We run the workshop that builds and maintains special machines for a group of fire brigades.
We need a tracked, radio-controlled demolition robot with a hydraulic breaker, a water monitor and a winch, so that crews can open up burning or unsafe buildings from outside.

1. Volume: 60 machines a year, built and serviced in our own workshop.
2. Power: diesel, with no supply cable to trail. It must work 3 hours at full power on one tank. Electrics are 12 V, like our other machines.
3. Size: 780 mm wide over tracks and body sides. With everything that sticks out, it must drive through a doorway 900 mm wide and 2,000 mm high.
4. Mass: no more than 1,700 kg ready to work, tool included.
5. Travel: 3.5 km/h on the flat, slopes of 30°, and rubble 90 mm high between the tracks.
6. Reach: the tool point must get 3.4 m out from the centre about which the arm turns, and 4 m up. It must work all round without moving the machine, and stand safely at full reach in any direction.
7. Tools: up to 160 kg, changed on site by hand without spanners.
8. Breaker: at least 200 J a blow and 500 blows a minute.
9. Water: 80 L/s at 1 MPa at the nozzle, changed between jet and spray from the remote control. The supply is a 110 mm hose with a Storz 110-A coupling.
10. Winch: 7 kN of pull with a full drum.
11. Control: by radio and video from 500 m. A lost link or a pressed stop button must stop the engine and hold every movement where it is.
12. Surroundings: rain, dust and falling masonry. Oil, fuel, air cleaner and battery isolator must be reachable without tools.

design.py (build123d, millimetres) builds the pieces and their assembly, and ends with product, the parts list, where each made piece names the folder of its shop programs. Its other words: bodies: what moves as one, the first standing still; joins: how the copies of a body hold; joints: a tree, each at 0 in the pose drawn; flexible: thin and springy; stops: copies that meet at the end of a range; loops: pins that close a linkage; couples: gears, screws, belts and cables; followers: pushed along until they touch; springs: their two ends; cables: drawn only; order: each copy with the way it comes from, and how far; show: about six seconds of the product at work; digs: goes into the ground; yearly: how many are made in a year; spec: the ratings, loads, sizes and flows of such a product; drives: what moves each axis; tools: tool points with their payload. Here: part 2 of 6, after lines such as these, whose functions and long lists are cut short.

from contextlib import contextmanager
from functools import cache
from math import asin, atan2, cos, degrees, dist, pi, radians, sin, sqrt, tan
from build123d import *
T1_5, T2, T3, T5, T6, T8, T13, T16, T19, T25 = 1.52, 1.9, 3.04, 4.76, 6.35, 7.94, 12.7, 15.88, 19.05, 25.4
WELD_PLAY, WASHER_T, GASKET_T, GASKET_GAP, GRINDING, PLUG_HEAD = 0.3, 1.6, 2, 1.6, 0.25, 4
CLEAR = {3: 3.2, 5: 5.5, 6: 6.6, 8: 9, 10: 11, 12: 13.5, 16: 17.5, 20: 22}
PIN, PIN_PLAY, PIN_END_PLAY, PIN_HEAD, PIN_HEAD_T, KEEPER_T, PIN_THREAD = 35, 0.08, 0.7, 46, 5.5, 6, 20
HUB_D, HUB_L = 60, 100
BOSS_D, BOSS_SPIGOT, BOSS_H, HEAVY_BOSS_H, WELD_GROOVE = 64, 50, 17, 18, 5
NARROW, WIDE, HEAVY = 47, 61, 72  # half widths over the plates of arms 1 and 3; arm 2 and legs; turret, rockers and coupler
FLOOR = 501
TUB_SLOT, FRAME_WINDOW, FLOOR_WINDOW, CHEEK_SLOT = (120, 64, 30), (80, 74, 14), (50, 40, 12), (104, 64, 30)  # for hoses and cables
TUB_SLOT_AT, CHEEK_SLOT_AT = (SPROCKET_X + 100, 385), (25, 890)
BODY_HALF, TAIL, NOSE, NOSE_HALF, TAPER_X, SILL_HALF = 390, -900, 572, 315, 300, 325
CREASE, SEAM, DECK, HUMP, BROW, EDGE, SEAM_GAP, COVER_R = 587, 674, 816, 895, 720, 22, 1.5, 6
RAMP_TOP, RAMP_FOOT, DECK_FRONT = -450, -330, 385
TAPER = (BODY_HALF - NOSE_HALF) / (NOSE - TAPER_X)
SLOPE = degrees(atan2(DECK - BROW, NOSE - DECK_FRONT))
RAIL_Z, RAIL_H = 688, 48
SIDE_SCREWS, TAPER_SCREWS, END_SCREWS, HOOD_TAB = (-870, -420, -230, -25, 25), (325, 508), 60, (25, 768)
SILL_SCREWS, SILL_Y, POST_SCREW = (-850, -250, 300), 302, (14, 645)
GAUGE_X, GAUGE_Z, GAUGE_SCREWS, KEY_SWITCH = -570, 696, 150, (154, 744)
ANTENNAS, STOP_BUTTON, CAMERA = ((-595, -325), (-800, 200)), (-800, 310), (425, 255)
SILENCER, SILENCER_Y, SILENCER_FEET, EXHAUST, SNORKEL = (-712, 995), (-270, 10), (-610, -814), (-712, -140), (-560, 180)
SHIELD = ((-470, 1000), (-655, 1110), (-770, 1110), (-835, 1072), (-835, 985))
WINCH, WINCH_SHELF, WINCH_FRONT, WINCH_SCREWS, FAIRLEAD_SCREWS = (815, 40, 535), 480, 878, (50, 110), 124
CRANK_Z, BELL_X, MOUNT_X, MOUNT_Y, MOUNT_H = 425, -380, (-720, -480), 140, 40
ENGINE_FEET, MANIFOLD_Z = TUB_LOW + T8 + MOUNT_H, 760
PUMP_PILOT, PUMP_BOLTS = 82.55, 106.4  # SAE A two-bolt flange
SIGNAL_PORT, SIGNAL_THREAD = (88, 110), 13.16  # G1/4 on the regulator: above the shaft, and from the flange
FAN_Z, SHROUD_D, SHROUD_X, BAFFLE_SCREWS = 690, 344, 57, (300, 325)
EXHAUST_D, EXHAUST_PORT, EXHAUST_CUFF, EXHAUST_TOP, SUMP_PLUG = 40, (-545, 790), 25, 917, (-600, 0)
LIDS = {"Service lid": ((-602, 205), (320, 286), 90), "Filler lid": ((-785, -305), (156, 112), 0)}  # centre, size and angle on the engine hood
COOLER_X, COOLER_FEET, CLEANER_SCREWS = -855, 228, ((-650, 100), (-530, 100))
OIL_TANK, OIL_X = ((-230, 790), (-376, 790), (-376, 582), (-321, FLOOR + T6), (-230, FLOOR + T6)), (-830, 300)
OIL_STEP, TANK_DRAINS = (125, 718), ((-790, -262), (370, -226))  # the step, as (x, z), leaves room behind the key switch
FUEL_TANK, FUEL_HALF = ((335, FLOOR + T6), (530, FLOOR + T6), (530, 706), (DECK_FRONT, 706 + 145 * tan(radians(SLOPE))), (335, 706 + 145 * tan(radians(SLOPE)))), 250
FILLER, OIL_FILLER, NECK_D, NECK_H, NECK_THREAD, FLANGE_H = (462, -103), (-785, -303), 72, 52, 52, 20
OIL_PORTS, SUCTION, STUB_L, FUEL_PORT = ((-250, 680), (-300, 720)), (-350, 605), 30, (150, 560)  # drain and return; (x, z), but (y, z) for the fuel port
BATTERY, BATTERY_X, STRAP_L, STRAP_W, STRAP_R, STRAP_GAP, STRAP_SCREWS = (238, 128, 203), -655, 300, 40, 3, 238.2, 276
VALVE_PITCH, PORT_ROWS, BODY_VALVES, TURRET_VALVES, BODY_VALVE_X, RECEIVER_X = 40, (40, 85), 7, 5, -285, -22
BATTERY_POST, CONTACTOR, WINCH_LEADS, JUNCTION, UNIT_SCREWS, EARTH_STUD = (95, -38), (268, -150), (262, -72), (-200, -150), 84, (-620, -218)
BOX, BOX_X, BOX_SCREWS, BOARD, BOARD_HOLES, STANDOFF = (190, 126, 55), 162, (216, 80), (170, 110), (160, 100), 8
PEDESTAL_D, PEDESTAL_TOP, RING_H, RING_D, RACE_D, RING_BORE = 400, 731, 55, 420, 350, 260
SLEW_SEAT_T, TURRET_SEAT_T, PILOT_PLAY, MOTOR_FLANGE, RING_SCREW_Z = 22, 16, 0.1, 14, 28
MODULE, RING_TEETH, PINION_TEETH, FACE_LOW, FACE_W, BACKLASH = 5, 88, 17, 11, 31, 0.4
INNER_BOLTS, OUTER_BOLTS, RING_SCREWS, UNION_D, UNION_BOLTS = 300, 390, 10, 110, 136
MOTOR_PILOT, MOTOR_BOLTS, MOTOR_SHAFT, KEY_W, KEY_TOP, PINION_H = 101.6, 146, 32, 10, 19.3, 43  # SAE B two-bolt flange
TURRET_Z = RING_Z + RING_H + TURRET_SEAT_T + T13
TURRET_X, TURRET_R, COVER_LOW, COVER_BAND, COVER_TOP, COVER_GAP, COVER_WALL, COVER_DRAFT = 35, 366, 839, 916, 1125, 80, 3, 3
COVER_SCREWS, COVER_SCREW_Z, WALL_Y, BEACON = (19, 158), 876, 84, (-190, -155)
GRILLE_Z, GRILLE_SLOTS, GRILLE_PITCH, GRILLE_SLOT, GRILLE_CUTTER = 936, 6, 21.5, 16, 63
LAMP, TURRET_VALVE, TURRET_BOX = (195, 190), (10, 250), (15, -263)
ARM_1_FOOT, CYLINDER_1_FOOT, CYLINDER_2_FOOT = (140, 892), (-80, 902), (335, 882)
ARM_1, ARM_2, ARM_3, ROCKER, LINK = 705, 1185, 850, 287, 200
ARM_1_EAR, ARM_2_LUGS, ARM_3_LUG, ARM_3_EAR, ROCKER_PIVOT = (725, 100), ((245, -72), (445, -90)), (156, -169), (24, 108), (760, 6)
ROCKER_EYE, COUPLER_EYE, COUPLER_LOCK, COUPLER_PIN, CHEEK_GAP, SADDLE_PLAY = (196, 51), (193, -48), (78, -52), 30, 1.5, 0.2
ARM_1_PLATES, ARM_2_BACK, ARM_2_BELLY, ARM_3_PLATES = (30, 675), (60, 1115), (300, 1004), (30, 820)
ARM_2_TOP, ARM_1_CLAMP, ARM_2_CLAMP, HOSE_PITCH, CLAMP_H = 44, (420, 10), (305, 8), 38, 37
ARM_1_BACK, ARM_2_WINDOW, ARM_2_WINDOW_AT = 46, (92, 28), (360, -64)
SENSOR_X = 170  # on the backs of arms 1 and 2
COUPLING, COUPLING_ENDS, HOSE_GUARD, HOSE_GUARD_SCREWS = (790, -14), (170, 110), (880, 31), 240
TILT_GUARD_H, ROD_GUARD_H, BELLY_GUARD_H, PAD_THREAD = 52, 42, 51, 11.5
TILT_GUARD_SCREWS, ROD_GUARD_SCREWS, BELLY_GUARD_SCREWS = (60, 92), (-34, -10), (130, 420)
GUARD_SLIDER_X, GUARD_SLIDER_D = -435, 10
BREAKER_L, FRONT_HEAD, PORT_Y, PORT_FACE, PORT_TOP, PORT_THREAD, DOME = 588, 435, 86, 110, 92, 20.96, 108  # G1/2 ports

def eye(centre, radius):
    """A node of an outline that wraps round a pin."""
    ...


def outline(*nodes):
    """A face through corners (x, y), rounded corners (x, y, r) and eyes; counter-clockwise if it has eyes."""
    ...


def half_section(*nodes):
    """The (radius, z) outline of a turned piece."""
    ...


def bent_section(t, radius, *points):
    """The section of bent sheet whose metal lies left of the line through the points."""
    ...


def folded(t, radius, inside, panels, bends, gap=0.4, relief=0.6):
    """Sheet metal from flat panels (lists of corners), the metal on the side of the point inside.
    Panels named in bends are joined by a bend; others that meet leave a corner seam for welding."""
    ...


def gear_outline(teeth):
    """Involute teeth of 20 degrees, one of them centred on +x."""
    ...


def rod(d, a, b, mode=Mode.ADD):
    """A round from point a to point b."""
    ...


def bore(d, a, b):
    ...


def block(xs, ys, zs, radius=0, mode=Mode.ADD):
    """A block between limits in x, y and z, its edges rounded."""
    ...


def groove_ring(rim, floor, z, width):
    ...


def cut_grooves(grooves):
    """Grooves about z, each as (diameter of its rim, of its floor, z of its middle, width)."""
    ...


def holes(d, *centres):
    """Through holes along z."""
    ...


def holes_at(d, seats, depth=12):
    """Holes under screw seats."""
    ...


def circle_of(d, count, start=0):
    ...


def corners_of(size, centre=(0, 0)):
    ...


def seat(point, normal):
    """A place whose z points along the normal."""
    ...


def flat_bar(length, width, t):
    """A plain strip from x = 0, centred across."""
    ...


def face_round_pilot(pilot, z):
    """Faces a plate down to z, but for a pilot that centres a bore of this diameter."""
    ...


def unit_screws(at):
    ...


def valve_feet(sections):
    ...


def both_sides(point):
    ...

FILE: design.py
def make_winch_shelf():
    with BuildPart() as part:
        block((765, WINCH_FRONT - T8), (-65, 120), (0, T6))
        holes(CLEAR[8], *corners_of(WINCH_SCREWS, WINCH))
    return part.part


def make_fairlead_plate():
    with BuildPart() as part:
        with BuildSketch():
            add(outline((-105, -50, 8), (80, -50, 8), (80, 30, 8), (-80, 30, 8), (-105, -10, 8)))
            SlotOverall(80, 22, mode=Mode.SUBTRACT)
        extrude(amount=T8)
        holes(8, *circle_of(FAIRLEAD_SCREWS, 2))
    return part.part


def make_fairlead():
    with BuildPart() as part:
        block((-74, 74), (-44, 44), (0, 3))
        block((-36, 36), (-10, 10), (0, 3), mode=Mode.SUBTRACT)
        for side in (-1, 1):
            rod(18, (-52, side * 17, 11), (52, side * 17, 11))
            rod(19, (side * 42, -42, 31), (side * 42, 42, 31))
            rod(11, (side * 42, -49, 31), (side * 42, 49, 31))
            for y in (-44, 41):
                block((side * 30, side * 54), (y, y + 3), (0, 42))
        holes(CLEAR[8], *circle_of(FAIRLEAD_SCREWS, 2))
    return part.part


def make_winch():
    """Motor, drum stands, tie bars and gearbox, about the middle of the drum."""
    with BuildPart() as part:
        rod(84, (0, -175, 0), (0, -60, 0))
        revolve(Rot(-90, 0, 0) * half_section((0, 60), (50, 60), (50, 135, 14), (0, 135)), Axis.Y)
        for side in (-1, 1):
            extrude(Plane.XZ.offset(side * 55) * outline((-42, WINCH_SHELF - WINCH[2]), (42, WINCH_SHELF - WINCH[2]), eye((0, 0), 52)), 12, both=True)
            rod(9, (side * 30, -45, 36), (side * 30, 45, 36))
        rod(24, (0, -45, 0), (0, 45, 0))
        with Locations(*corners_of(WINCH_SCREWS)):
            bore(8, (0, 0, WINCH_SHELF - WINCH[2]), (0, 0, WINCH_SHELF - WINCH[2] + 16))
    return part.part


def make_winch_drum():
    """With its wire rope wound on."""
    with BuildPart() as part:
        turns = [node for k in range(12) for node in ((33, 6 * k - 36), (37, 6 * k - 33, 2))]
        revolve(half_section((12.05, -42.5), (41, -42.5), (41, -38), *turns, (33, 36), (41, 38), (41, 42.5), (12.05, 42.5)))
    return part.part


def make_rope_end():
    """A choker hook slips over it"""
    with BuildPart() as part:
        rod(10, (0, 0, -6), (0, 0, 20))
        with Locations((0, 0, 25)):
            Sphere(11)
        Hole(2.5)
    return part.part


def make_winch_end_cap():
    with BuildPart() as part:
        revolve(half_section((0, 0), (46, 0), (46, 30, 8), (26, 42, 8), (0, 42)))
    return part.part


# ---------------------------------------------------------------- body covers

INSIDE = (-100, 0, 640)


def half_width(x):
    return BODY_HALF - max(x - TAPER_X, 0) * TAPER


def rail_seats(side, start=TAIL, end=NOSE):
    """Where the hoods' screws bear, on the left (1) or right (-1)."""
    seats = [seat((x, side * BODY_HALF, RAIL_Z), (0, side, 0)) for x in SIDE_SCREWS]
    seats += [seat((x, side * half_width(x), RAIL_Z), (TAPER, side, 0)) for x in TAPER_SCREWS]
    seats += [seat((x, side * END_SCREWS, RAIL_Z), (x, 0, 0)) for x in (TAIL, NOSE)]
    return [s for s in seats if start <= round(s.position.X) <= end]


def post_seats(side):
    return [seat((x, side * POST_SCREW[0], POST_SCREW[1]), (x, 0, 0)) for x in (TAIL, NOSE)]


def on_slope(x, y, top=DECK):
    """A place on the hood's front slope, or on the tank's slope below it."""
    return Pos(x, y, top - (x - DECK_FRONT) * tan(radians(SLOPE))) * Rot(0, SLOPE, 0)


FUEL_FILLER = on_slope(*FILLER, FUEL_TANK[3][1])


def gauge_slot():
    with BuildSketch(Plane.XZ.offset(BODY_HALF)) as slot, Locations((GAUGE_X, GAUGE_Z)):
        SlotOverall(196, 32, rotation=90)
    return slot.sketch


@cache
def make_left_skirt():
    top, middle, sill_end = SEAM - SEAM_GAP / 2, SEAM_GAP / 2, TAPER_X + (BODY_HALF - SILL_HALF) / TAPER
    tail_top, tail_crease, tail_sill = (TAIL, BODY_HALF, top), (TAIL, BODY_HALF, CREASE), (TAIL, SILL_HALF, FLOOR)
    knee_top, knee_crease, front_sill = (TAPER_X, BODY_HALF, top), (TAPER_X, BODY_HALF, CREASE), (sill_end, SILL_HALF, FLOOR)
    nose_top, nose_low = (NOSE, NOSE_HALF, top), (NOSE, NOSE_HALF, FLOOR)
    panels = {
        "side": [tail_top, knee_top, knee_crease, tail_crease],
        "bevel": [tail_crease, knee_crease, front_sill, tail_sill],
        "sill": [tail_sill, front_sill, (sill_end - 10, SILL_Y - 14, FLOOR), (TAIL + 15, SILL_Y - 14, FLOOR)],
        "cheek": [knee_top, nose_top, nose_low, front_sill, knee_crease],
        "nose": [nose_top, (NOSE, middle, top), (NOSE, middle, FLOOR), nose_low],
        "tail": [tail_top, tail_crease, tail_sill, (TAIL, middle, FLOOR), (TAIL, middle, top)],
    }
    bends = [("side", "bevel"), ("bevel", "sill"), ("side", "cheek"), ("cheek", "nose"), ("side", "tail")]
    bevel = Plane((0, (BODY_HALF + SILL_HALF) / 2, (CREASE + FLOOR) / 2), (1, 0, 0), (0, FLOOR - CREASE, BODY_HALF - SILL_HALF))
    with BuildPart() as part:
        add(folded(T2, COVER_R, INSIDE, panels, bends))
        with BuildSketch(bevel), Locations((-260, 0)), GridLocations(140, 0, 8, 1):
            add(outline((-105, 30, 3), (-25, 30, 3), (105, -30, 3), (25, -30, 3)))
        extrude(amount=T2, mode=Mode.SUBTRACT)
        with BuildSketch(Plane.YZ.offset(NOSE)), Locations((140, 592)), GridLocations(30, 0, 8, 1):
            SlotOverall(92, 12, rotation=90)
        extrude(amount=-T2, mode=Mode.SUBTRACT)
        with BuildSketch(Plane.YZ.offset(TAIL)), Locations((150, 586)), GridLocations(50, 0, 5, 1):
            SlotOverall(120, 26, rotation=90)
        extrude(amount=T2, mode=Mode.SUBTRACT)
        holes_at(7.5, post_seats(1) + [Pos(x, SILL_Y, FLOOR + T2) for x in SILL_SCREWS])
    return part.part


def make_right_skirt():
    skirt = mirror(make_left_skirt(), Plane.XZ)
    with BuildPart() as part:
        add(skirt)
        extrude(gauge_slot(), -T2, mode=Mode.SUBTRACT)
    return part.part


def rail(*plan):
    """Welded inside the top of a skirt; the hoods are screwed to it. Turned over, it serves the other side."""
    with BuildPart() as part:
        extrude(Pos(0, 0, RAIL_Z) * bent_section(T6, 15, *plan), RAIL_H / 2, both=True)
        holes_at(6, rail_seats(1, plan[-1][0] - T6, plan[0][0] + T6))
    return part.part


def make_front_rail():
    wall, knee = BODY_HALF - T2, TAPER_X - T2 * tan(atan2(TAPER, 1) / 2)
    return rail((NOSE - T2, 30), (NOSE - T2, NOSE_HALF - 36), (NOSE - 38, wall - (NOSE - 38 - knee) * TAPER), (knee, wall), (GAUGE_X + 20, wall))


def make_rear_rail():
    return rail((GAUGE_X - 20, BODY_HALF - T2), (TAIL + T2, BODY_HALF - T2), (TAIL + T2, 30))


def crown(x, z, side):
    """The top and the bottom of the bevelled edge at a station."""
    return (x, side * (half_width(x) - EDGE), z), (x, side * half_width(x), z - EDGE)


def hem(x, side):
    return (x, side * half_width(x), SEAM + SEAM_GAP / 2)


def top_panel(*stations):
    return [crown(*s, 1)[0] for s in stations] + [crown(*s, -1)[0] for s in stations[::-1]]


def edge_panel(a, b, side):
    return [*crown(*a, side), *crown(*b, side)[::-1]]


def wall_panel(side, *stations):
    return [crown(*s, side)[1] for s in stations] + [hem(stations[-1][0], side), hem(stations[0][0], side)]


def end_panel(station):
    return [*crown(*station, 1), hem(station[0], 1), hem(station[0], -1), *crown(*station, -1)[::-1]]


def make_front_hood():
    back, knee, ridge, brow = (SEAM_GAP / 2, DECK), (TAPER_X, DECK), (DECK_FRONT, DECK), (NOSE, BROW)
    panels = {"deck": top_panel(back, knee, ridge), "slope": top_panel(ridge, brow), "nose": end_panel(brow)}
    bends = [("deck", "slope"), ("slope", "nose")]
    for side in (-1, 1):
        panels |= {("edge", side): edge_panel(back, knee, side), ("corner", side): edge_panel(knee, ridge, side), ("fall", side): edge_panel(ridge, brow, side)}
        panels |= {("wall", side): wall_panel(side, back, knee), ("cheek", side): wall_panel(side, knee, ridge, brow)}
        bends += [("deck", ("edge", side)), ("deck", ("corner", side)), ("slope", ("fall", side)), (("edge", side), ("wall", side)), (("fall", side), ("cheek", side))]
    with BuildPart() as part:
        add(folded(T2, COVER_R, INSIDE, panels, bends))
        Hole(RING_D / 2 + 5)
        holes_at(7.5, rail_seats(1, start=0) + rail_seats(-1, start=0) + hood_tab_seats())
        holes_at(NECK_D + 8, [FUEL_FILLER * Pos(0, 0, NECK_H)], NECK_H)
        holes_at(22.5, [seat((KEY_SWITCH[0], -BODY_HALF, KEY_SWITCH[1]), (0, -1, 0)), on_slope(*CAMERA)])
    return part.part


@cache
def make_left_middle_hood():
    """It draws out sideways from under the turret."""
    back, front, middle = (RAMP_FOOT + SEAM_GAP, DECK), (-SEAM_GAP / 2, DECK), SEAM_GAP / 2
    deck = [crown(*back, 1)[0], crown(*front, 1)[0], (front[0], middle, DECK), (back[0], middle, DECK)]
    panels = {"deck": deck, "edge": edge_panel(back, front, 1), "wall": wall_panel(1, back, front)}
    with BuildPart() as part:
        add(folded(T2, COVER_R, INSIDE, panels, [("deck", "edge"), ("edge", "wall")]))
        tongue = outline((back[0], 240), (RAMP_FOOT - 90, 120, 60), (RAMP_FOOT - 90, middle), (back[0], middle))  # floors the turret's sweep
        extrude(Pos(0, 0, DECK) * tongue, -T2)
        holes(RING_D + 10, (0, 0))
        holes_at(7.5, rail_seats(1, RAMP_FOOT, 0))
    return part.part


def make_right_middle_hood():
    return mirror(make_left_middle_hood(), Plane.XZ)


def make_deck_bearer():
    """A middle hood lies on it"""
    wall, top = -PEDESTAL_D / 2, DECK - T2
    with BuildPart() as part:
        extrude(outline((wall, 676), (wall, PEDESTAL_TOP - 5), (-235, PEDESTAL_TOP - 5, 12), (-235, top), (-295, top), (-295, top - 15), (-250, 676, 20)), T13)
    return part.part


def silencer_feet():
    return [(x, y) for x in SILENCER_FEET for y in (SILENCER_Y[0] + 40, SILENCER_Y[1] - 40)]


def lid_screws():
    return [(x + u, y + v) for (x, y), size, angle in LIDS.values() for u, v in circle_of(size[0] - 28, 2, angle)]


def lid(name):
    size = LIDS[name][1]
    with BuildPart() as part:
        with BuildSketch():
            RectangleRounded(*size, 14)
        extrude(amount=T2)
        holes(7.5, *circle_of(size[0] - 28, 2))
    return part.part


def make_service_lid():
    """Over the engine's oil filler, the air cleaner, the battery and its isolator. The cleaner lifts out under it, and its snorkel stands through it"""
    (x, y), _, _ = LIDS["Service lid"]
    with BuildPart() as part:
        add(lid("Service lid"))
        holes(64, (SNORKEL[1] - y, x - SNORKEL[0]))  # the lid lies turned by 90 degrees
    return part.part


def make_filler_lid():
    """Over the oil tank's cap"""
    return lid("Filler lid")


def hood_tab_seats():
    return [seat((HOOD_TAB[0], side * BODY_HALF, HOOD_TAB[1]), (0, side, 0)) for side in (1, -1)]


def make_hood_tab():
    """Welded behind the edge of a middle hood; the front hood is screwed to it."""
    with BuildPart() as part:
        extrude(outline((-55, -12, 4), (12, -12, 4), (12, 12, 4), (-55, 12, 4)), T5)
        Hole(3)
    return part.part


def make_engine_hood():
    back, ridge, foot = (TAIL, HUMP), (RAMP_TOP, HUMP), (RAMP_FOOT, DECK)
    panels = {"top": top_panel(back, ridge), "ramp": top_panel(ridge, foot), "tail": end_panel(back)}
    bends = [("top", "ramp"), ("top", "tail")]
    for side in (-1, 1):
        panels |= {("edge", side): edge_panel(back, ridge, side), ("fall", side): edge_panel(ridge, foot, side), ("wall", side): wall_panel(side, back, ridge, foot)}
        bends += [("top", ("edge", side)), ("ramp", ("fall", side)), (("edge", side), ("wall", side))]
    ramp = Plane((RAMP_FOOT, 0, DECK), (0, 1, 0), (HUMP - DECK, 0, RAMP_FOOT - RAMP_TOP))
    mesh = [(-850 + 25 * i, 726 + 19 * j) for j in range(6) for i in range(19 - j)]
    with BuildPart() as part:
        add(folded(T2, COVER_R, (-600, 0, 640), panels, bends))
        with BuildSketch(Plane.XZ), Locations(*[p for p in mesh if abs(p[0] - GAUGE_X) > 26]):
            Circle(6)
        extrude(amount=BODY_HALF, both=True, mode=Mode.SUBTRACT)
        with BuildSketch(ramp):
            with Locations((0, -270)):
                Circle(372)  # clears the turret's nose
            with Locations(*[(side * (335 - 24 * i), 32 + 22 * j) for side in (-1, 1) for j in range(5) for i in range(5 + j // 2)]):
                Circle(6)
        extrude(amount=-T2, mode=Mode.SUBTRACT)
        with BuildSketch(Plane.YZ.offset(TAIL)), Locations((-150, 792), (150, 792)), GridLocations(50, 0, 5, 1):
            SlotOverall(146, 26, rotation=90)
        extrude(amount=T2, mode=Mode.SUBTRACT)
        extrude(gauge_slot(), -T2, mode=Mode.SUBTRACT)
        holes_at(7.5, rail_seats(1, end=RAMP_FOOT) + rail_seats(-1, end=RAMP_FOOT))
        holes(22.5, *ANTENNAS, STOP_BUTTON)
        holes(64, EXHAUST)
        for centre, (length, width), angle in LIDS.values():
            with BuildSketch(Plane.XY.offset(HUMP)), Locations(centre):
                RectangleRounded(length - 56, width - 20, 20, rotation=angle)
        extrude(amount=-T2, mode=Mode.SUBTRACT)
        holes(8.75, *silencer_feet(), *lid_screws())  # M6 clinch nuts
    return part.part


def make_heat_shield():
    with BuildPart() as part:
        extrude(Plane.XZ.offset(-SILENCER_Y[1] - 10) * bent_section(T1_5, 4, *SHIELD), SILENCER_Y[1] - SILENCER_Y[0] + 20)
        holes(CLEAR[6], *[(SILENCER[0], y) for _, y in silencer_feet()[:2]])
    return part.part


def make_shield_end():
    with BuildPart() as part:
        extrude(outline(*SHIELD, (SHIELD[0][0], SHIELD[-1][1])), T1_5)
        holes(64, SILENCER)
    return part.part


def make_silencer():
    x, z = SILENCER
    with BuildPart() as part:
        rod(150, (x, SILENCER_Y[0], z), (x, SILENCER_Y[1], z))
        fillet(part.edges().filter_by(GeomType.CIRCLE), 10)
        rod(48, (x, SILENCER_Y[0], z), (x, -375, z))
        bore(44, (x, SILENCER_Y[0], z), (x, -375, z))
        rod(EXHAUST_D, (*EXHAUST, z), (*EXHAUST, EXHAUST_TOP - EXHAUST_CUFF))
        bore(EXHAUST_D - 4, (*EXHAUST, EXHAUST_TOP - EXHAUST_CUFF), (*EXHAUST, EXHAUST_TOP))
        for _, y in silencer_feet()[:2]:
            block((SILENCER_FEET[0] + 12, SILENCER_FEET[1] - 12), (y - 15, y + 15), (HUMP, HUMP + 5))
            block((x - 45, x + 45), (y - 3, y + 3), (HUMP, z))
            rod(16, (x, y, z), (x, y, SHIELD[1][1] - T1_5))
            bore(6, (x, y, SHIELD[1][1]), (x, y, SHIELD[1][1] - 16))
        holes(CLEAR[6], *silencer_feet())
    return part.part


def make_antenna():
    with BuildPart() as part:
        revolve(half_section((0, -12), (11, -12), (11, 0), (40, 0), (40, 14, 5), (14, 24), (9, 60), (12, 64), (12, 414), (8, 420), (7, 610, 4), (0, 610)))
    return part.part


def make_stop_button():
    with BuildPart() as part:
        revolve(half_section((0, -30), (9, -30), (9, -12), (11, -12), (11, 0), (15, 0), (15, 14), (20, 16), (20, 28, 8), (0, 30)))
    return part.part


def make_key_switch():
    with BuildPart() as part:
        revolve(half_section((0, -58), (10, -58), (10, -12), (11, -12), (11, 0), (22, 0), (20, 8), (11, 10), (11, 14), (0, 14)))
        block((-1, 1), (-5, 5), (8, 14), mode=Mode.SUBTRACT)
    return part.part


CAMERA_EYE = Pos(0, 0, 78) * Rot(0, 90 - SLOPE, 0)


def make_camera():
    with BuildPart() as part:
        revolve(half_section((0, -12), (11, -12), (11, 0), (38, 0), (36, 12), (14, 22), (12, 60), (0, 60)))
        revolve(CAMERA_EYE * half_section((0, -45), (34, -45, 18), (35, 85), (31, 85), (31, 72), (0, 72)), Axis(CAMERA_EYE))
    return part.part


def make_camera_lens():
    with BuildPart() as part:
        revolve(half_section((0, 0), (31, 0), (31, 6), (13, 6), (12, 10), (0, 11)))
    return part.part


# ---------------------------------------------------------------- power pack


def make_engine():
    feet = ENGINE_FEET
    with BuildPart() as part:
        block((-735, -460), (-85, 85), (275, 385), 18)  # sump
        block((-750, -440), (-98, 98), (370, 690), 14)  # crankcase
        block((-745, -455), (-80, 80), (680, 765), 8)  # head
        block((-735, -470), (-55, 55), (750, 815), 20)  # rocker cover
        rod(32, (-690, 30, 785), (-690, 92, 855))  # oil filler with dipstick
        rod(22, (*SUMP_PLUG, 280), (*SUMP_PLUG, 266))
        revolve(Plane.YZ.offset(BELL_X).location * Pos(0, CRANK_Z) * half_section((0, -65), (150, -65), (150, -22), (85, 0), (0, 0)), Axis((0, 0, CRANK_Z), (1, 0, 0)))
        rod(76, (-600, 132, 480), (-440, 132, 480))  # starter
        rod(104, (-765, -132, 600), (-650, -132, 600))  # alternator
        rod(76, (-560, -90, 470), (-560, -175, 470))  # oil filter
        block((-700, -580), (90, 150), (560, 650), 8)  # injection pump
        block((-700, -490), (70, 125), (705, MANIFOLD_Z), 6)  # inlet manifold
        block((-738, -490), (-165, -70), (700, 750), 14)  # exhaust manifold
        x, z = EXHAUST_PORT
        block((x + 3, x + 53), (EXHAUST[1] - 24, EXHAUST[1] + 24), (735, z + 25), 12)
        rod(EXHAUST_D, (x + 20, EXHAUST[1], z), (x - EXHAUST_CUFF, EXHAUST[1], z))
        bore(EXHAUST_D - 4, (x, EXHAUST[1], z), (x - EXHAUST_CUFF, EXHAUST[1], z))
        extrude(Plane.YZ.offset(-775) * outline(eye((0, CRANK_Z), 58), eye((0, FAN_Z), 45), eye((-132, 600), 32)), 12)  # belt
        rod(60, (-765, 0, CRANK_Z), (-745, 0, CRANK_Z))
        rod(70, (-805, 0, FAN_Z), (-740, 0, FAN_Z))
        with BuildSketch(Plane.YZ.offset(-805)), Locations((0, FAN_Z)), PolarLocations(0, 6):
            add(outline((25, -12), (160, -42, 15), (160, 42, 15), (25, 12)))
        extrude(amount=14)
        for x in MOUNT_X:
            for side in (-1, 1):
                extrude(Plane.YZ.offset(x) * outline((side * 90, 420), (side * 90, 370), (side * 115, feet), (side * 165, feet), (side * 165, feet + 26)), 22, both=True)
                bore(10, (x, side * MOUNT_Y, feet), (x, side * MOUNT_Y, feet + 20))
        bore(PUMP_PILOT + 0.05, (BELL_X, 0, CRANK_Z), (BELL_X - 8, 0, CRANK_Z))
        bore(19.1, (BELL_X, 0, CRANK_Z), (BELL_X - 42, 0, CRANK_Z))
        for side in (-1, 1):
            bore(10, (BELL_X, side * PUMP_BOLTS / 2, CRANK_Z), (BELL_X - 22, side * PUMP_BOLTS / 2, CRANK_Z))
        for x, y in CLEANER_SCREWS:
            bore(8, (x, y, MANIFOLD_Z), (x, y, MANIFOLD_Z - 18))
    return part.part


def make_exhaust_hose():
    """Lets the engine rock on its mounts. A band clamps each cuff; the upper one is reached above the hood."""
    (x, z), (riser, y) = EXHAUST_PORT, EXHAUST
    with BuildPart() as part:
        with BuildLine(Plane.XZ.offset(-y)) as path:
            FilletPolyline((x, z), (riser, z), (riser, EXHAUST_TOP), radius=100)
        with BuildSketch(Plane((x, y, z), z_dir=(-1, 0, 0))):
            Circle(EXHAUST_D / 2 + 2)
            Circle(EXHAUST_D / 2, mode=Mode.SUBTRACT)
        sweep(path=path.line)
    return part.part


def make_exhaust_clamp():
    r = EXHAUST_D / 2 + 2
    with BuildPart() as part:
        add(groove_ring(2 * r + 3, 2 * r, 0, 14))
        rod(9, (r + 5, -14, 0), (r + 5, 14, 0))
    return part.part


def make_engine_mount():
    with BuildPart() as part:
        revolve(half_section((0, -16), (5, -16), (5, 0), (25, 0), (25, 4), (21, MOUNT_H / 2, 30), (25, MOUNT_H - 4), (25, MOUNT_H), (5, MOUNT_H), (5, MOUNT_H - 15), (0, MOUNT_H - 15)))
    return part.part


def make_pump():
    with BuildPart() as part:
        extrude(outline(eye((-PUMP_BOLTS / 2, 0), 14), eye((0, 0), 48), eye((PUMP_BOLTS / 2, 0), 14), eye((0, 0), 48)), 12)
        block((-42, 42), (-55, 55), (8, 160), 12)
        block((-25, 25), (50, SIGNAL_PORT[0]), (60, 150), 5)  # load-sensing regulator
        bore(SIGNAL_THREAD, (0, *SIGNAL_PORT), (0, SIGNAL_PORT[0] - 14, SIGNAL_PORT[1]))
        rod(PUMP_PILOT, (0, 0, 0), (0, 0, -6))
        rod(19, (0, 0, 0), (0, 0, -38))
        holes(CLEAR[10], *circle_of(PUMP_BOLTS, 2))
    return part.part


def make_shuttle_valve():
    """Passes the higher of the two banks' load signals to the pump."""
    with BuildPart() as part:
        block((-30, 30), (-12, 12), (0, 26), 2)
        rod(SIGNAL_THREAD, (0, 0, 0), (0, 0, -11))
    return part.part


def baffle_screws():
    return corners_of(BAFFLE_SCREWS, (0, 183))


def make_cooler_baffle():
    """Shuts the body round the cooler, so that the air that the fan has pushed through it leaves by the tail's slots."""
    half = [(316, 4, 8), (377, CREASE - FLOOR, 8), (377, HUMP - FLOOR - 23, 8), (360, HUMP - FLOOR - 6, 8)]
    with BuildPart() as part:
        with BuildSketch():
            add(outline(*half, *[(-y, z, r) for y, z, r in half[::-1]]))
            with Locations((0, 183)):
                RectangleRounded(404, 284, 8, mode=Mode.SUBTRACT)
        extrude(amount=T2)
        holes(CLEAR[6], *baffle_screws())
    return part.part


def make_cooler():
    """The fan's blades stand half way into the ring of its shroud."""
    with BuildPart() as part:
        block((-22, 22), (-205, 205), (30, 335))
        for z in (0, 325):
            block((-28, 28), (-210, 210), (z, z + 42), 6)
        with Locations((0, 0, 183)), GridLocations(0, 20, 1, 20):
            Box(44, 8, 270, mode=Mode.SUBTRACT)
        for side in (-1, 1):
            block((-28, 28), (side * 204, side * 210), (8, 359))
        block((28, SHROUD_X), (-210, 210), (4, 367))
        block((28, SHROUD_X - 10), (-208, 208), (8, 359), mode=Mode.SUBTRACT)
        bore(SHROUD_D, (SHROUD_X - 10, 0, FAN_Z - FLOOR), (SHROUD_X, 0, FAN_Z - FLOOR))
        for at in baffle_screws():
            bore(6, (-28, *at), (-16, *at))
        block((-18, 18), (-COOLER_FEET - 14, COOLER_FEET + 14), (0, 5))
        holes(CLEAR[8], (0, COOLER_FEET), (0, -COOLER_FEET))
    return part.part


def make_air_cleaner():
    y, z = SNORKEL[1], 826
    with BuildPart() as part:
        rod(108, (-720, y, z), (-480, y, z))
        fillet(part.edges().filter_by(GeomType.CIRCLE), 10)
        block((-665, -515), (86, y + 10), (MANIFOLD_Z, MANIFOLD_Z + 5))
        block((-665, -515), (y - 15, y + 10), (MANIFOLD_Z, z))
        block((-612, -568), (76, y), (MANIFOLD_Z, 805), 14)  # outlet onto the manifold
        rod(54, (*SNORKEL, z), (*SNORKEL, 905))
        rod(48, (*SNORKEL, z), (*SNORKEL, 925))
        holes(CLEAR[8], *CLEANER_SCREWS)
    return part.part


def make_rain_cap():
    with BuildPart() as part:
        revolve(half_section((24, 0), (32, 0), (32, 22), (64, 28), (64, 66, 14), (0, 72), (0, 24), (24, 24)))
    return part.part


def tank_end(section):
    with BuildPart() as part:
        extrude(outline(*[(*corner, 4) for corner in section]), T3)
    return part.part


def cut_tank_step():
    (x, z), end, top = OIL_STEP, OIL_X[1], OIL_TANK[0][1] + 10
    extrude(Plane.XZ * outline((x, top), (x, z, 4 + T3), (end, z, 4), (end, z - 10), (end + 10, z - 10), (end + 10, top)), BODY_HALF, mode=Mode.SUBTRACT)


def make_oil_tank_top():
    """Inner wall and top of the 40 L tank."""
    with BuildPart() as part:
        extrude(Plane.YZ.offset(OIL_X[0]) * bent_section(T3, 4, OIL_TANK[4], OIL_TANK[0], OIL_TANK[1]), OIL_X[1] - OIL_X[0])
        cut_tank_step()
        holes(NECK_D - 8 + WELD_PLAY, OIL_FILLER)
        holes_at(28 + WELD_PLAY, [seat((x, OIL_TANK[0][0], z), (0, 1, 0)) for x, z in OIL_PORTS])
        holes_at(34 + WELD_PLAY, [seat((SUCTION[0], OIL_TANK[0][0], SUCTION[1]), (0, 1, 0))])
    return part.part


def gauge_seats():
    return [seat((GAUGE_X, OIL_TANK[1][0], GAUGE_Z + side * GAUGE_SCREWS / 2), (0, -1, 0)) for side in (-1, 1)]


def make_oil_tank_bottom():
    (y0, z0), (y1, z1) = OIL_TANK[1], OIL_TANK[4]
    with BuildPart() as part:
        extrude(Plane.YZ.offset(OIL_X[0]) * bent_section(T3, 4, (y0, z0 - T3), OIL_TANK[2], OIL_TANK[3], (y1 - T3, z1)), OIL_X[1] - OIL_X[0])
        cut_tank_step()
        holes_at(20 + WELD_PLAY, gauge_seats())
        holes(28 + WELD_PLAY, TANK_DRAINS[0])
    return part.part


def make_oil_tank_end():
    return tank_end(OIL_TANK)


def make_oil_tank_front():
    (x, z), end = OIL_STEP, OIL_X[1]
    with BuildPart() as part:
        extrude(Plane.XZ * bent_section(T3, 4, (x, OIL_TANK[0][1]), (x, z), (end, z), (end, OIL_TANK[4][1])), BODY_HALF)
        extrude(Plane.YZ * outline(*OIL_TANK), end + 10, mode=Mode.INTERSECT)
    return part.part


def make_fuel_tank_top():
    with BuildPart() as part:
        extrude(Plane.XZ * bent_section(T3, 4, *FUEL_TANK[1:]), FUEL_HALF, both=True)
        holes_at(NECK_D - 8 + WELD_PLAY, [FUEL_FILLER])
    return part.part


def make_fuel_tank_bottom():
    (x0, z0), (x1, z1) = FUEL_TANK[4], FUEL_TANK[1]
    with BuildPart() as part:
        extrude(Plane.XZ * bent_section(T3, 4, (x0, z0 - T3), FUEL_TANK[0], (x1 - T3, z1)), FUEL_HALF, both=True)
        holes_at(28 + WELD_PLAY, [seat((x0, *FUEL_PORT), (-1, 0, 0))])
        holes(28 + WELD_PLAY, TANK_DRAINS[1])
    return part.part


def make_fuel_tank_end():
    return tank_end(FUEL_TANK)


def make_tank_foot():
    with BuildPart() as part:
        extrude(outline((-70, -30, 5), (15, -30, 10), (15, 30, 10), (-70, 30, 5)), T6)
        Hole(CLEAR[8] / 2)
    return part.part


def make_tank_port():
    """G1/2."""
    with BuildPart() as part:
        revolve(half_section((PORT_THREAD / 2, -T3), (14, -T3), (14, 0), (19, 0), (19, 15), (18, 16), (PORT_THREAD / 2, 16)))
    return part.part


STUB_GROOVES = [(32, 30.5, z, 4) for z in (12, 20)]


def make_suction_stub():
    """For a clamped hose of 32 mm bore: 1 m/s at the pump's full flow."""
    with BuildPart() as part:
        revolve(half_section((13, -T3), (17, -T3), (17, 0), (22, 0), (22, 4), (16, 4), (16, STUB_L - 3), (15, STUB_L), (13, STUB_L)))
        cut_grooves(STUB_GROOVES)
    return part.part


def make_gauge_boss():
    """Welded inside the oil tank."""
    with BuildPart() as part:
        revolve(half_section((5, -T3), (10, -T3), (10, 0), (13, 0), (13, 9), (12, 10), (5, 10)))
    return part.part


def make_level_gauge():
    with BuildPart() as part:
        with BuildSketch():
            SlotCenterToCenter(GAUGE_SCREWS, 29, rotation=90)
        extrude(amount=14)
        block((-6, 6), (-55, 55), (12, 14), mode=Mode.SUBTRACT)
        with Locations(*[(*p, 14) for p in circle_of(GAUGE_SCREWS, 2, 90)]):
            CounterBoreHole(CLEAR[10] / 2, 12.5, 6)
    return part.part


def make_banjo_bolt():
    with BuildPart() as part:
        with BuildSketch():
            RegularPolygon(8, 6, major_radius=False)
        extrude(amount=6)
        rod(10, (0, 0, 0), (0, 0, -21))
        bore(4, (0, 0, -2), (0, 0, -21))
    return part.part


def make_filler_flange():
    r, thread = NECK_D / 2, NECK_THREAD / 2
    with BuildPart() as part:
        revolve(half_section((thread - 1.1, -T3), (r - 4, -T3), (r - 4, 0), (r, 0), (r, FLANGE_H), (thread, FLANGE_H), (thread, 2), (thread - 1.1, 2)))
    return part.part


NECK_RELIEF = [(NECK_THREAD, NECK_THREAD - 4, FLANGE_H - 2, 4)]


def make_filler_neck():
    """It unscrews from the fuel tank, so that the front hood can be drawn forward from under the turret."""
    r, thread = NECK_D / 2, NECK_THREAD / 2
    with BuildPart() as part:
        outside = [(20, 3), (thread - 1.5, 3), (thread, 4.5), (thread, FLANGE_H), (r, FLANGE_H), (r, NECK_H - 2), (r - 2, NECK_H)]
        revolve(half_section(*outside, (thread, NECK_H), (thread, NECK_H - 18), (thread - 1.1, NECK_H - 18), (thread - 1.1, NECK_H - 25), (20, NECK_H - 25)))
        cut_grooves(NECK_RELIEF)
    return part.part


def make_filler_cap():
    with BuildPart() as part:
        revolve(half_section((0, -14), (NECK_THREAD / 2, -14), (NECK_THREAD / 2, 0), (34, 0), (34, 16, 5), (0, 19)))
        holes(8, *circle_of(73, 12))
    return part.part


def make_filler_collar():
    with BuildPart() as part:
        rod(NECK_D + 24, (0, 0, 0), (0, 0, 5))
        Hole(NECK_D / 2 - 1)
    return part.part


def valve_bank(sections):
    """Inlet and end plates, and between them spool sections with their coils on top and their ports toward -y."""
    half = sections * VALVE_PITCH / 2
    with BuildPart() as part:
        block((-half, half), (-40, 40), (20, 100))
        for side in (-1, 1):
            block((side * half, side * (half + 40)), (-48, 48), (0, 125), 4)
            block((side * half, side * (half + 62)), (-46, 46), (0, 8))
            rod(26, (side * (half + 20), 0, 120), (side * (half + 20), 0, 165))  # relief and unloading valves
        with GridLocations(VALVE_PITCH, 0, sections, 1):
            block((-19, 19), (-45, 45), (10, 115), 3)
            for y in (-22, 22):
                rod(34, (0, y, 112), (0, y, 175))
            for z in PORT_ROWS:
                rod(22, (0, -40, z), (0, -54, z))
        holes(CLEAR[8], *valve_feet(sections))
    return part.part


def make_body_valve_bank():
    return valve_bank(BODY_VALVES)


def make_turret_valve_bank():
    return valve_bank(TURRET_VALVES)


def make_return_filter():
    with BuildPart() as part:
        revolve(half_section((0, -14), (PORT_THREAD / 2, -14), (PORT_THREAD / 2, 0), (18, 0), (18, 10), (42, 14), (42, 140, 14), (0, 140)))
    return part.part


# ---------------------------------------------------------------- electrics


def make_battery():
    with BuildPart() as part:
        block((-BATTERY[0] / 2, BATTERY[0] / 2), (-BATTERY[1] / 2, BATTERY[1] / 2), (0, BATTERY[2]), 6)
        for at in both_sides(BATTERY_POST):
            rod(14, (*at, BATTERY[2]), (*at, BATTERY[2] + 20))
    return part.part


def make_fuse_block():
    with BuildPart() as part:
        block((-14, 56), (-24, 16), (2, 22), 3)
        Hole(7)
    return part.part


def make_battery_isolator():
    with BuildPart() as part:
        add(make_fuse_block())
        rod(30, (36, -4, 22), (36, -4, 40))
        block((14, 58), (-9, 1), (38, 58), 3)
    return part.part


def make_earth_lug():
    with BuildPart() as part:
        extrude(outline(eye((0, 0), 9), (6, 16), (-6, 16)), 3)
        block((-5.5, 5.5), (13, 26), (0, 12), 2)
        Hole(CLEAR[8] / 2)
    return part.part


def make_arm_sensor():
    with BuildPart() as part:
        block((-30, 30), (-18, 18), (0, 16), 3)
        block((-50, 50), (-12, 12), (0, 4))
        holes(CLEAR[6], *circle_of(UNIT_SCREWS, 2))
    return part.part


def footed_box(half, high):
    """The case of a bought unit, on a foot with two screws."""
    with BuildPart() as part:
        block((-32, 32), (-half, half), (0, high), 6)
        block((-50, 50), (-20, 20), (0, 4))
        holes(CLEAR[6], *circle_of(UNIT_SCREWS, 2))
    return part.part


def make_winch_contactor():
    return footed_box(38, 38)


def make_junction_box():
    return footed_box(40, 55)

def make_battery_tray():
    wall = BATTERY[1] / 2 + T2 + 0.2
    with BuildPart() as part:
        extrude(Plane.YZ * bent_section(T2, 2, (-wall, 25), (-wall, 0), (wall, 0), (wall, 25)), 110, both=True)
    return part.part


def make_battery_strap():
    end, wall = STRAP_L / 2, STRAP_GAP / 2
    with BuildPart() as part:
        extrude(Plane.XZ * bent_section(T2, STRAP_R, (-end, 0), (-wall, 0), (-wall, BATTERY[2] + T2), (wall, BATTERY[2] + T2), (wall, 0), (end, 0)), STRAP_W / 2, both=True)
        holes(CLEAR[6], *circle_of(STRAP_SCREWS, 2))
    return part.part


def make_receiver():
    return footed_box(58, 150)


def box_plate(t):
    with BuildPart() as part:
        with BuildSketch():
            RectangleRounded(BOX_SCREWS[0] + 22, BOX[1] + 4, 8)
        extrude(amount=t)
        holes(CLEAR[6], *corners_of(BOX_SCREWS))
    return part.part


def make_box_base():
    with BuildPart() as part:
        add(box_plate(T2))
        holes(4.2, *corners_of(BOARD_HOLES))
    return part.part


def make_box_gasket():
    """Washers in its screw holes stop the squeeze at 20%."""
    with BuildPart() as part:
        add(box_plate(GASKET_T))
        with BuildSketch():
            RectangleRounded(BOX[0] - 14, BOX[1] - 12, 3)
        extrude(amount=GASKET_T, mode=Mode.SUBTRACT)
        holes(12.5, *corners_of(BOX_SCREWS))
    return part.part


def make_box_cover():
    """A tray with welded corners and a foot at each end."""
    x, y, z = BOX[0] / 2, BOX[1] / 2, BOX[2]
    panels, bends = {"top": [(-x, -y, z), (x, -y, z), (x, y, z), (-x, y, z)]}, []
    for s in (-1, 1):
        panels["side", s] = [(-x, s * y, z), (x, s * y, z), (x, s * y, T1_5), (-x, s * y, T1_5)]
        panels["end", s] = [(s * x, -y, z), (s * x, y, z), (s * x, y, T1_5), (s * x, -y, T1_5)]
        panels["foot", s] = [(s * x, -y, T1_5), (s * x, y, T1_5), (s * (x + 24), y - 6, T1_5), (s * (x + 24), 6 - y, T1_5)]
        bends += [("top", ("side", s)), ("top", ("end", s)), (("end", s), ("foot", s))]
    with BuildPart() as part:
        add(folded(T1_5, 2, (0, 0, -10), panels, bends))
        for s in (-1, 1):
            block((T1_5 + 0.2 - x, x - T1_5 - 0.2), (s * y, s * (y - T1_5)), (0, T1_5))
        holes(CLEAR[6], *corners_of(BOX_SCREWS))
        holes(22.5, (0, 0))
    return part.part


GLAND_HOLES = circle_of(10, 4, 225)


def make_harness_gland():
    with BuildPart() as part:
        revolve(half_section((0, -12), (11, -12), (11, 0), (15, 0), (15, 6), (13, 6), (13, 20, 4), (0, 20)))
        holes(6, *GLAND_HOLES)
    return part.part


def make_driver_board():
    with BuildPart() as part:
        with BuildSketch():
            Rectangle(*BOARD)
        extrude(amount=1.6)
        holes(CLEAR[3], *corners_of(BOARD_HOLES))
    return part.part


# ---------------------------------------------------------------- slew drive


def make_slew_inner_ring():
    r, inside = RACE_D / 2 - 0.1, RING_BORE / 2
    with BuildPart() as part:
        revolve(half_section((inside, 0.8), (inside + 0.8, 0), (r, 0), (r, 20), (r + 8, 28), (r, 36), (r, 40), (inside, 40)))
        with Locations(*[(*p, 40) for p in circle_of(INNER_BOLTS, RING_SCREWS)]):
            CounterBoreHole(CLEAR[12] / 2, 10, 40 - RING_SCREW_Z)
    return part.part


def make_slew_gear_ring():
    r = RACE_D / 2
    with BuildPart() as part:
        extrude(Pos(0, 0, FACE_LOW) * gear_outline(RING_TEETH), FACE_W, dir=(0, 0, 1))
        rod(RING_D, (0, 0, FACE_LOW), (0, 0, RING_H))
        revolve(half_section((0, 0), (r, 0), (r, 20), (r + 8, 28), (r, 36), (r, RING_H - 0.8), (r + 0.8, RING_H), (0, RING_H)), mode=Mode.SUBTRACT)
        with Locations(*circle_of(OUTER_BOLTS, RING_SCREWS)):
            bore(12, (0, 0, RING_H), (0, 0, RING_H - 28))
    return part.part


def make_slew_motor():
    """Bolted under the seat, with its pilot on the shaft's side; z = 0 on the flange's face."""
    with BuildPart() as part:
        extrude(outline(eye((0, -MOTOR_BOLTS / 2), 15), eye((0, 0), 55), eye((0, MOTOR_BOLTS / 2), 15), eye((0, 0), 55)), -MOTOR_FLANGE)
        revolve(half_section((0, -215), (46, -215, 6), (46, -90), (54, -82), (54, 0), (MOTOR_PILOT / 2, 0), (MOTOR_PILOT / 2, 8.5), (MOTOR_PILOT / 2 - 1, 9.5), (0, 9.5)))
        block((-35, 35), (30, 62), (-135, -85), 3)  # ports and relief valves
        bore(40.1, (0, 0, 9.5), (0, 0, -60))
        holes(CLEAR[12], *circle_of(MOTOR_BOLTS, 2, 90))
    return part.part


def make_slew_shaft():
    end = FACE_LOW + PINION_H - KEEPER_T - 1.5
    with BuildPart() as part:
        rod(40, (0, 0, -60 - SLEW_SEAT_T), (0, 0, FACE_LOW))
        rod(MOTOR_SHAFT - 0.03, (0, 0, FACE_LOW), (0, 0, end))
        block((0, KEY_TOP - 0.3), (0.02 - KEY_W / 2, KEY_W / 2 - 0.02), (FACE_LOW, end - 1))  # DIN 6885 key 10 x 8
        bore(8, (0, 0, end), (0, 0, end - 18.5))
    return part.part


def pinion_blank():
    r, tip, seat_z = MOTOR_SHAFT / 2, MODULE * (PINION_TEETH / 2 + 1), PINION_H - KEEPER_T - 1
    with BuildPart() as part:
        revolve(half_section((r + 0.5, 0), (tip, 0), (tip, FACE_W), (32, FACE_W), (32, PINION_H), (PIN_HEAD / 2 + 1, PINION_H), (PIN_HEAD / 2 + 1, seat_z), (r, seat_z), (r, 0.5)))
    return part.part


def make_slew_pinion():
    with BuildPart() as part:
        add(pinion_blank())
        with BuildSketch():
            Circle(MODULE * PINION_TEETH)
            add(gear_outline(PINION_TEETH), mode=Mode.SUBTRACT)
        extrude(amount=FACE_W, mode=Mode.SUBTRACT)
        block((0, KEY_TOP), (-KEY_W / 2, KEY_W / 2), (0, PINION_H), mode=Mode.SUBTRACT)
    return part.part


def make_union_housing():
    with BuildPart() as part:
        revolve(half_section((0, -200), (35, -200), (35, -150), (UNION_D / 2, -150), (UNION_D / 2, 0), (80, 0), (80, 10), (35.05, 10), (35.05, -120), (42, -120), (42, -130), (0, -130)))
        holes(CLEAR[8], *circle_of(UNION_BOLTS, 3))
    return part.part


def make_union_spindle():
    """Its flats are turned by the turret's base."""
    top = TURRET_Z + 2 - PEDESTAL_TOP - T25
    with BuildPart() as part:
        rod(70, (0, 0, -130), (0, 0, top))
        rod(82, (0, 0, -130), (0, 0, -120))
        for side in (-1, 1):
            block((side * 28, side * 40), (-40, 40), (RING_H - 5, top), mode=Mode.SUBTRACT)
    return part.part


# ---------------------------------------------------------------- turret

TURRET_PINS = (CYLINDER_1_FOOT, ARM_1_FOOT, CYLINDER_2_FOOT)
LAMP_SCREWS = ((45, -20), (45, 20))


def make_turret_base():
    with BuildPart() as part:
        rod(2 * TURRET_R - 8, (TURRET_X, 0, 0), (TURRET_X, 0, T13))
        with BuildSketch():
            RectangleRounded(57, 74, 8)
        extrude(amount=T13, mode=Mode.SUBTRACT)
        holes(CLEAR[12], *circle_of(OUTER_BOLTS, RING_SCREWS))
        holes(8, *[(TURRET_VALVE[0] + x, TURRET_VALVE[1] + y) for x, y in valve_feet(TURRET_VALVES)])
        holes(6, *corners_of(BOX_SCREWS, TURRET_BOX), *unit_screws(JUNCTION), *[(LAMP[0] + x, side * LAMP[1] + y) for x, y in LAMP_SCREWS for side in (-1, 1)])
    return part.part


JIG_HOLES = circle_of(324, 4, 45)


def turret_seat_blank():
    with BuildPart() as part:
        rod(RING_D + 4, (0, 0, 0), (0, 0, T19))
        Hole(148)
        holes(CLEAR[12], *circle_of(OUTER_BOLTS, RING_SCREWS))
        holes(CLEAR[8], *JIG_HOLES)
    return part.part


def make_turret_seat():
    """Welded under the base, and then faced flat round the pilot of the slewing ring"""
    with BuildPart() as part:
        add(turret_seat_blank())
        face_round_pilot(RACE_D, TURRET_SEAT_T)
    return part.part


def make_turret_cheek():
    with BuildPart() as part:
        with BuildSketch():
            add(outline((-210, TURRET_Z), (383, TURRET_Z), eye(CYLINDER_2_FOOT, 47), eye(ARM_1_FOOT, 68), eye(CYLINDER_1_FOOT, 58), (-210, TURRET_Z + 20)))
            with Locations(CHEEK_SLOT_AT):
                RectangleRounded(*CHEEK_SLOT, mode=Mode.SUBTRACT)
        extrude(amount=T19)
        holes(BOSS_SPIGOT + WELD_PLAY, *TURRET_PINS)
    return part.part


def make_turret_wall():
    """An open frame behind the inner edge of a cover."""
    with BuildPart() as part:
        with BuildSketch():
            add(outline((-308, TURRET_Z), (292, TURRET_Z), (292, 925, 15), (372, 925, 5), (318, COVER_TOP - 12, 190), (-300, COVER_TOP - 12, 40)))
            add(outline((-270, TURRET_Z + 15, 15), (255, TURRET_Z + 15, 15), (255, 955, 15), (330, 955, 8), (285, COVER_TOP - 42, 120), (-270, COVER_TOP - 42, 20)), mode=Mode.SUBTRACT)
        extrude(amount=T5)
    return part.part


def cover_seats(side):
    """Where the screws bear on a turret cover."""
    r = TURRET_R - (COVER_SCREW_Z - COVER_LOW) * tan(radians(COVER_DRAFT))
    return [Pos(TURRET_X, 0, COVER_SCREW_Z) * Rot(0, 0, side * angle) * Pos(r, 0, 0) * Rot(0, 90 - COVER_DRAFT, 0) for angle in COVER_SCREWS]


def make_cover_tab():
    foot = COVER_SCREW_Z - TURRET_Z - 0.45
    with BuildPart() as part:
        extrude(outline((-12, -10, 4), (foot, -10), (foot, 10), (-12, 10, 4)), T6)
        Hole(3)
    return part.part


def cover_inset(z, lean, radius, wall):
    """How far a face that leans in from the band and rounds into the top lies inside the band's upper edge."""
    lean, rise, r = radians(lean), z - COVER_TOP + radius, radius - wall
    if rise <= r * sin(lean):
        return (z - COVER_BAND) * tan(lean) + wall / cos(lean)
    return (COVER_TOP - radius - COVER_BAND) * tan(lean) + radius / cos(lean) - sqrt(max(r * r - rise * rise, 0))


def dome_section(front, flank, rear):
    """An ellipse from rear to front, drawn in at the back so that it keeps its draft there."""
    points = []
    for u, v in circle_of(2, 24, -90):
        x = (front - rear + u * (front + rear)) / 2
        limit = sqrt(max(1 - (min(x, 0) / rear) ** 2, 0))
        points.append(Vector(x, flank * max(-limit, min(v, limit))))
    return Face(Wire([Edge.make_spline(points, periodic=True, parameters=list(range(25)))]))


COVER_BAND_R = TURRET_R - (COVER_BAND - COVER_LOW) * tan(radians(COVER_DRAFT))


def dome_reach(z, wall=0):
    """How far the covers reach to the front, the flank and the rear at this height."""
    return [COVER_BAND_R - (cover_inset(z, lean, radius, wall) if z > COVER_BAND else wall) for lean, radius in ((14, 230), (5, 45), (3, 35))]


@cache
def turret_dome(wall=0, low=COVER_LOW):
    """The skin of both turret covers, or with a wall the room inside it."""
    with BuildPart() as part:
        for step in range(13):
            z = COVER_BAND + (COVER_TOP - wall - COVER_BAND) * sin(step * pi / 24)
            with BuildSketch(Plane.XY.offset(z)), Locations((TURRET_X, 0)):
                add(dome_section(*dome_reach(z, wall)))
        loft()
        rim = part.faces().sort_by(Axis.Z)[0]
        grown = 1 + (COVER_BAND - low) * tan(radians(COVER_DRAFT)) / (COVER_BAND_R - wall)
        loft([rim, Pos(0, 0, low - COVER_BAND) * rim.scale(grown, about=(TURRET_X, 0, COVER_BAND))])
    return part.part


def grille_slots():
    """Where the slot cutter's underside starts and ends in each slot before the left lamp."""
    for k in range(GRILLE_SLOTS):
        z = GRILLE_Z + k * GRILLE_PITCH
        front, flank, rear = dome_reach(z)
        a, b = (Vector(TURRET_X + (front - rear + (front + rear) * sqrt(1 - (y / flank) ** 2)) / 2, y, z - GRILLE_SLOT / 2) for y in (122 + 6 * k, 203 + k))
        outward = (b - a).normalized().rotate(Axis.Z, -90) * (GRILLE_CUTTER / 2 - 11)
        yield a + outward, b + outward


@cache
def make_left_turret_cover():
    skin, room = turret_dome(), turret_dome(COVER_WALL, COVER_LOW - 20)
    with BuildPart() as part:
        add(skin)
        add(room, mode=Mode.SUBTRACT)
        split(bisect_by=Plane.XZ.offset(-COVER_GAP), keep=Keep.BOTTOM)
        for start, end in grille_slots():
            with BuildSketch(Plane((start + end) / 2, end - start)):
                SlotCenterToCenter((end - start).length, GRILLE_CUTTER)
        extrude(amount=GRILLE_SLOT, mode=Mode.SUBTRACT)
        holes_at(7.5, cover_seats(1))
    return part.part


def make_right_turret_cover():
    cover = mirror(make_left_turret_cover(), Plane.XZ)
    with BuildPart() as part:
        add(cover)
        holes_at(22.5, [Pos(*BEACON, COVER_TOP)])
    return part.part


def make_work_lamp():
    with BuildPart() as part:
        block((-22, 22), (-50, 50), (100, 200), 10)
        with Locations(Plane.YZ.offset(22)), Locations((0, 150)), GridLocations(26, 26, 3, 3):
            Cone(5, 11, 6, align=(Align.CENTER, Align.CENTER, Align.MAX), mode=Mode.SUBTRACT)
        block((-4, 4), (-20, 20), (0, 105))
        block((-4, 56), (-30, 30), (0, 4))
        holes(CLEAR[6], *LAMP_SCREWS)
    return part.part


def make_beacon_base():
    with BuildPart() as part:
        revolve(half_section((0, -12), (11, -12), (11, 0), (34, 0), (34, 5), (14, 8), (14, 34), (44, 40), (46, 62), (40, 62), (40, 72), (0, 72)))
    return part.part


def make_beacon_dome():
    with BuildPart() as part:
        revolve(half_section((0, 13), (40, 13), (40, 0), (46, 0), (46, 14), (43, 16), (41, 108, 36), (0, 110)))
    return part.part


# ---------------------------------------------------------------- arm


def make_arm_1_side():
    with BuildPart() as part:
        extrude(outline(eye((0, 0), 50), (150, -58, 600), (600, -58, 600), eye((ARM_1, 0), 50), eye(ARM_1_EAR, 38), (640, 50, 140)), T8)
        holes(HUB_D + WELD_PLAY, (0, 0), (ARM_1, 0))
        holes(BOSS_SPIGOT + WELD_PLAY, ARM_1_EAR)
        holes(8, ARM_1_CLAMP)
    return part.part


def make_arm_1_web():
    with BuildPart() as part:
        add(flat_bar(ARM_1_PLATES[1] - ARM_1_PLATES[0], 2 * (NARROW - T8), T8))
        holes(6, *unit_screws((SENSOR_X - ARM_1_PLATES[0], 0)))
    return part.part


def guard_screws():
    return [(HOSE_GUARD[0] + side * HOSE_GUARD_SCREWS / 2, HOSE_GUARD[1]) for side in (-1, 1)]


def make_arm_2_side():
    with BuildPart() as part:
        extrude(outline(eye((0, 0), 48), eye(ARM_2_LUGS[0], 44), eye(ARM_2_LUGS[1], 42), (620, -48, 250), eye((ARM_2, 0), 48)), T8)
        holes(BOSS_SPIGOT + WELD_PLAY, (0, 0), (ARM_2, 0), *ARM_2_LUGS)
        holes(8, ARM_2_CLAMP, COUPLING, *guard_screws())
        with BuildSketch(), Locations(ARM_2_WINDOW_AT):
            SlotOverall(*ARM_2_WINDOW)
        extrude(amount=T8, mode=Mode.SUBTRACT)
    return part.part


def make_arm_2_back():
    with BuildPart() as part:
        add(flat_bar(ARM_2_BACK[1] - ARM_2_BACK[0], 2 * (WIDE - T8), T8))
        holes(8, *[(x - ARM_2_BACK[0], y) for x, y in monitor_screws()])
        holes(6, *unit_screws((SENSOR_X - ARM_2_BACK[0], 0)))
    return part.part


def make_arm_2_belly():
    return flat_bar(ARM_2_BELLY[1] - ARM_2_BELLY[0], 2 * (WIDE - T8), T8)


def make_arm_3_side():
    with BuildPart() as part:
        extrude(outline(eye((0, 0), 48), eye(ARM_3_LUG, 38), (300, -45, 220), eye((ARM_3, 0), 45), (ROCKER_PIVOT[0], 56, 200), (160, 56, 160), eye(ARM_3_EAR, 38)), T8)
        holes(HUB_D + WELD_PLAY, (0, 0), ROCKER_PIVOT, (ARM_3, 0))
        holes(BOSS_SPIGOT + WELD_PLAY, ARM_3_LUG, ARM_3_EAR)
    return part.part


def make_arm_3_web():
    with BuildPart() as part:
        add(flat_bar(ARM_3_PLATES[1] - ARM_3_PLATES[0], 2 * (NARROW - T8), T6))
        holes(24, (ROCKER_PIVOT[0] - ARM_3_PLATES[0], 0))  # to the grease nipple
    return part.part


def make_rocker():
    with BuildPart() as part:
        extrude(outline(eye((0, 0), 38), (120, 40, 130), eye((ROCKER, 0), 38), eye(ROCKER_EYE, 40), (105, 92, 150)), T19)
        holes(BOSS_SPIGOT + WELD_PLAY, (0, 0), (ROCKER, 0), ROCKER_EYE)
    return part.part


def make_link_side():
    """Its ends saddle the two hubs."""
    with BuildPart() as part:
        block((22, LINK - 22), (-23, 23), (0, T13))
        holes(HUB_D, (0, 0), (LINK, 0))
    return part.part


def make_link_web():
    return flat_bar(LINK - 52, 2 * (34 - T13), T6)


def guard_channel(top, half, low, start, end, screws):
    """A channel with bevelled shoulders along x, its roof's underside at y = top."""
    roof = top + T3
    with BuildPart() as part:
        section = bent_section(T3, 4, (low, -half), (roof - 22, -half), (roof, 22 - half), (roof, half - 22), (roof - 22, half), (low, half))
        extrude(Plane.YZ.offset(start) * section, end - start)
        holes_at(CLEAR[8], [seat((x, roof, 0), (0, 1, 0)) for x in screws])
    return part.part


def make_tilt_guard():
    with BuildPart() as part:
        add(guard_channel(TILT_GUARD_H, 52, -8, 36, 498, TILT_GUARD_SCREWS))
        block((-24, 36), (TILT_GUARD_H, TILT_GUARD_H + T3), (-24, 24))
    return part.part


def make_rod_guard():
    """Slides inside the tilt guard; its free end rides on the slider."""
    with BuildPart() as part:
        add(guard_channel(ROD_GUARD_H, 45, -10, GUARD_SLIDER_X - 12, -44, ()))
        block((-44, 4), (ROD_GUARD_H, ROD_GUARD_H + T3), (-19, 19))
        holes_at(CLEAR[8], [seat((x, ROD_GUARD_H + T3, 0), (0, 1, 0)) for x in ROD_GUARD_SCREWS])
        holes_at(GUARD_SLIDER_D, [seat((GUARD_SLIDER_X, ROD_GUARD_H + T3, 0), (0, 1, 0))])
    return part.part
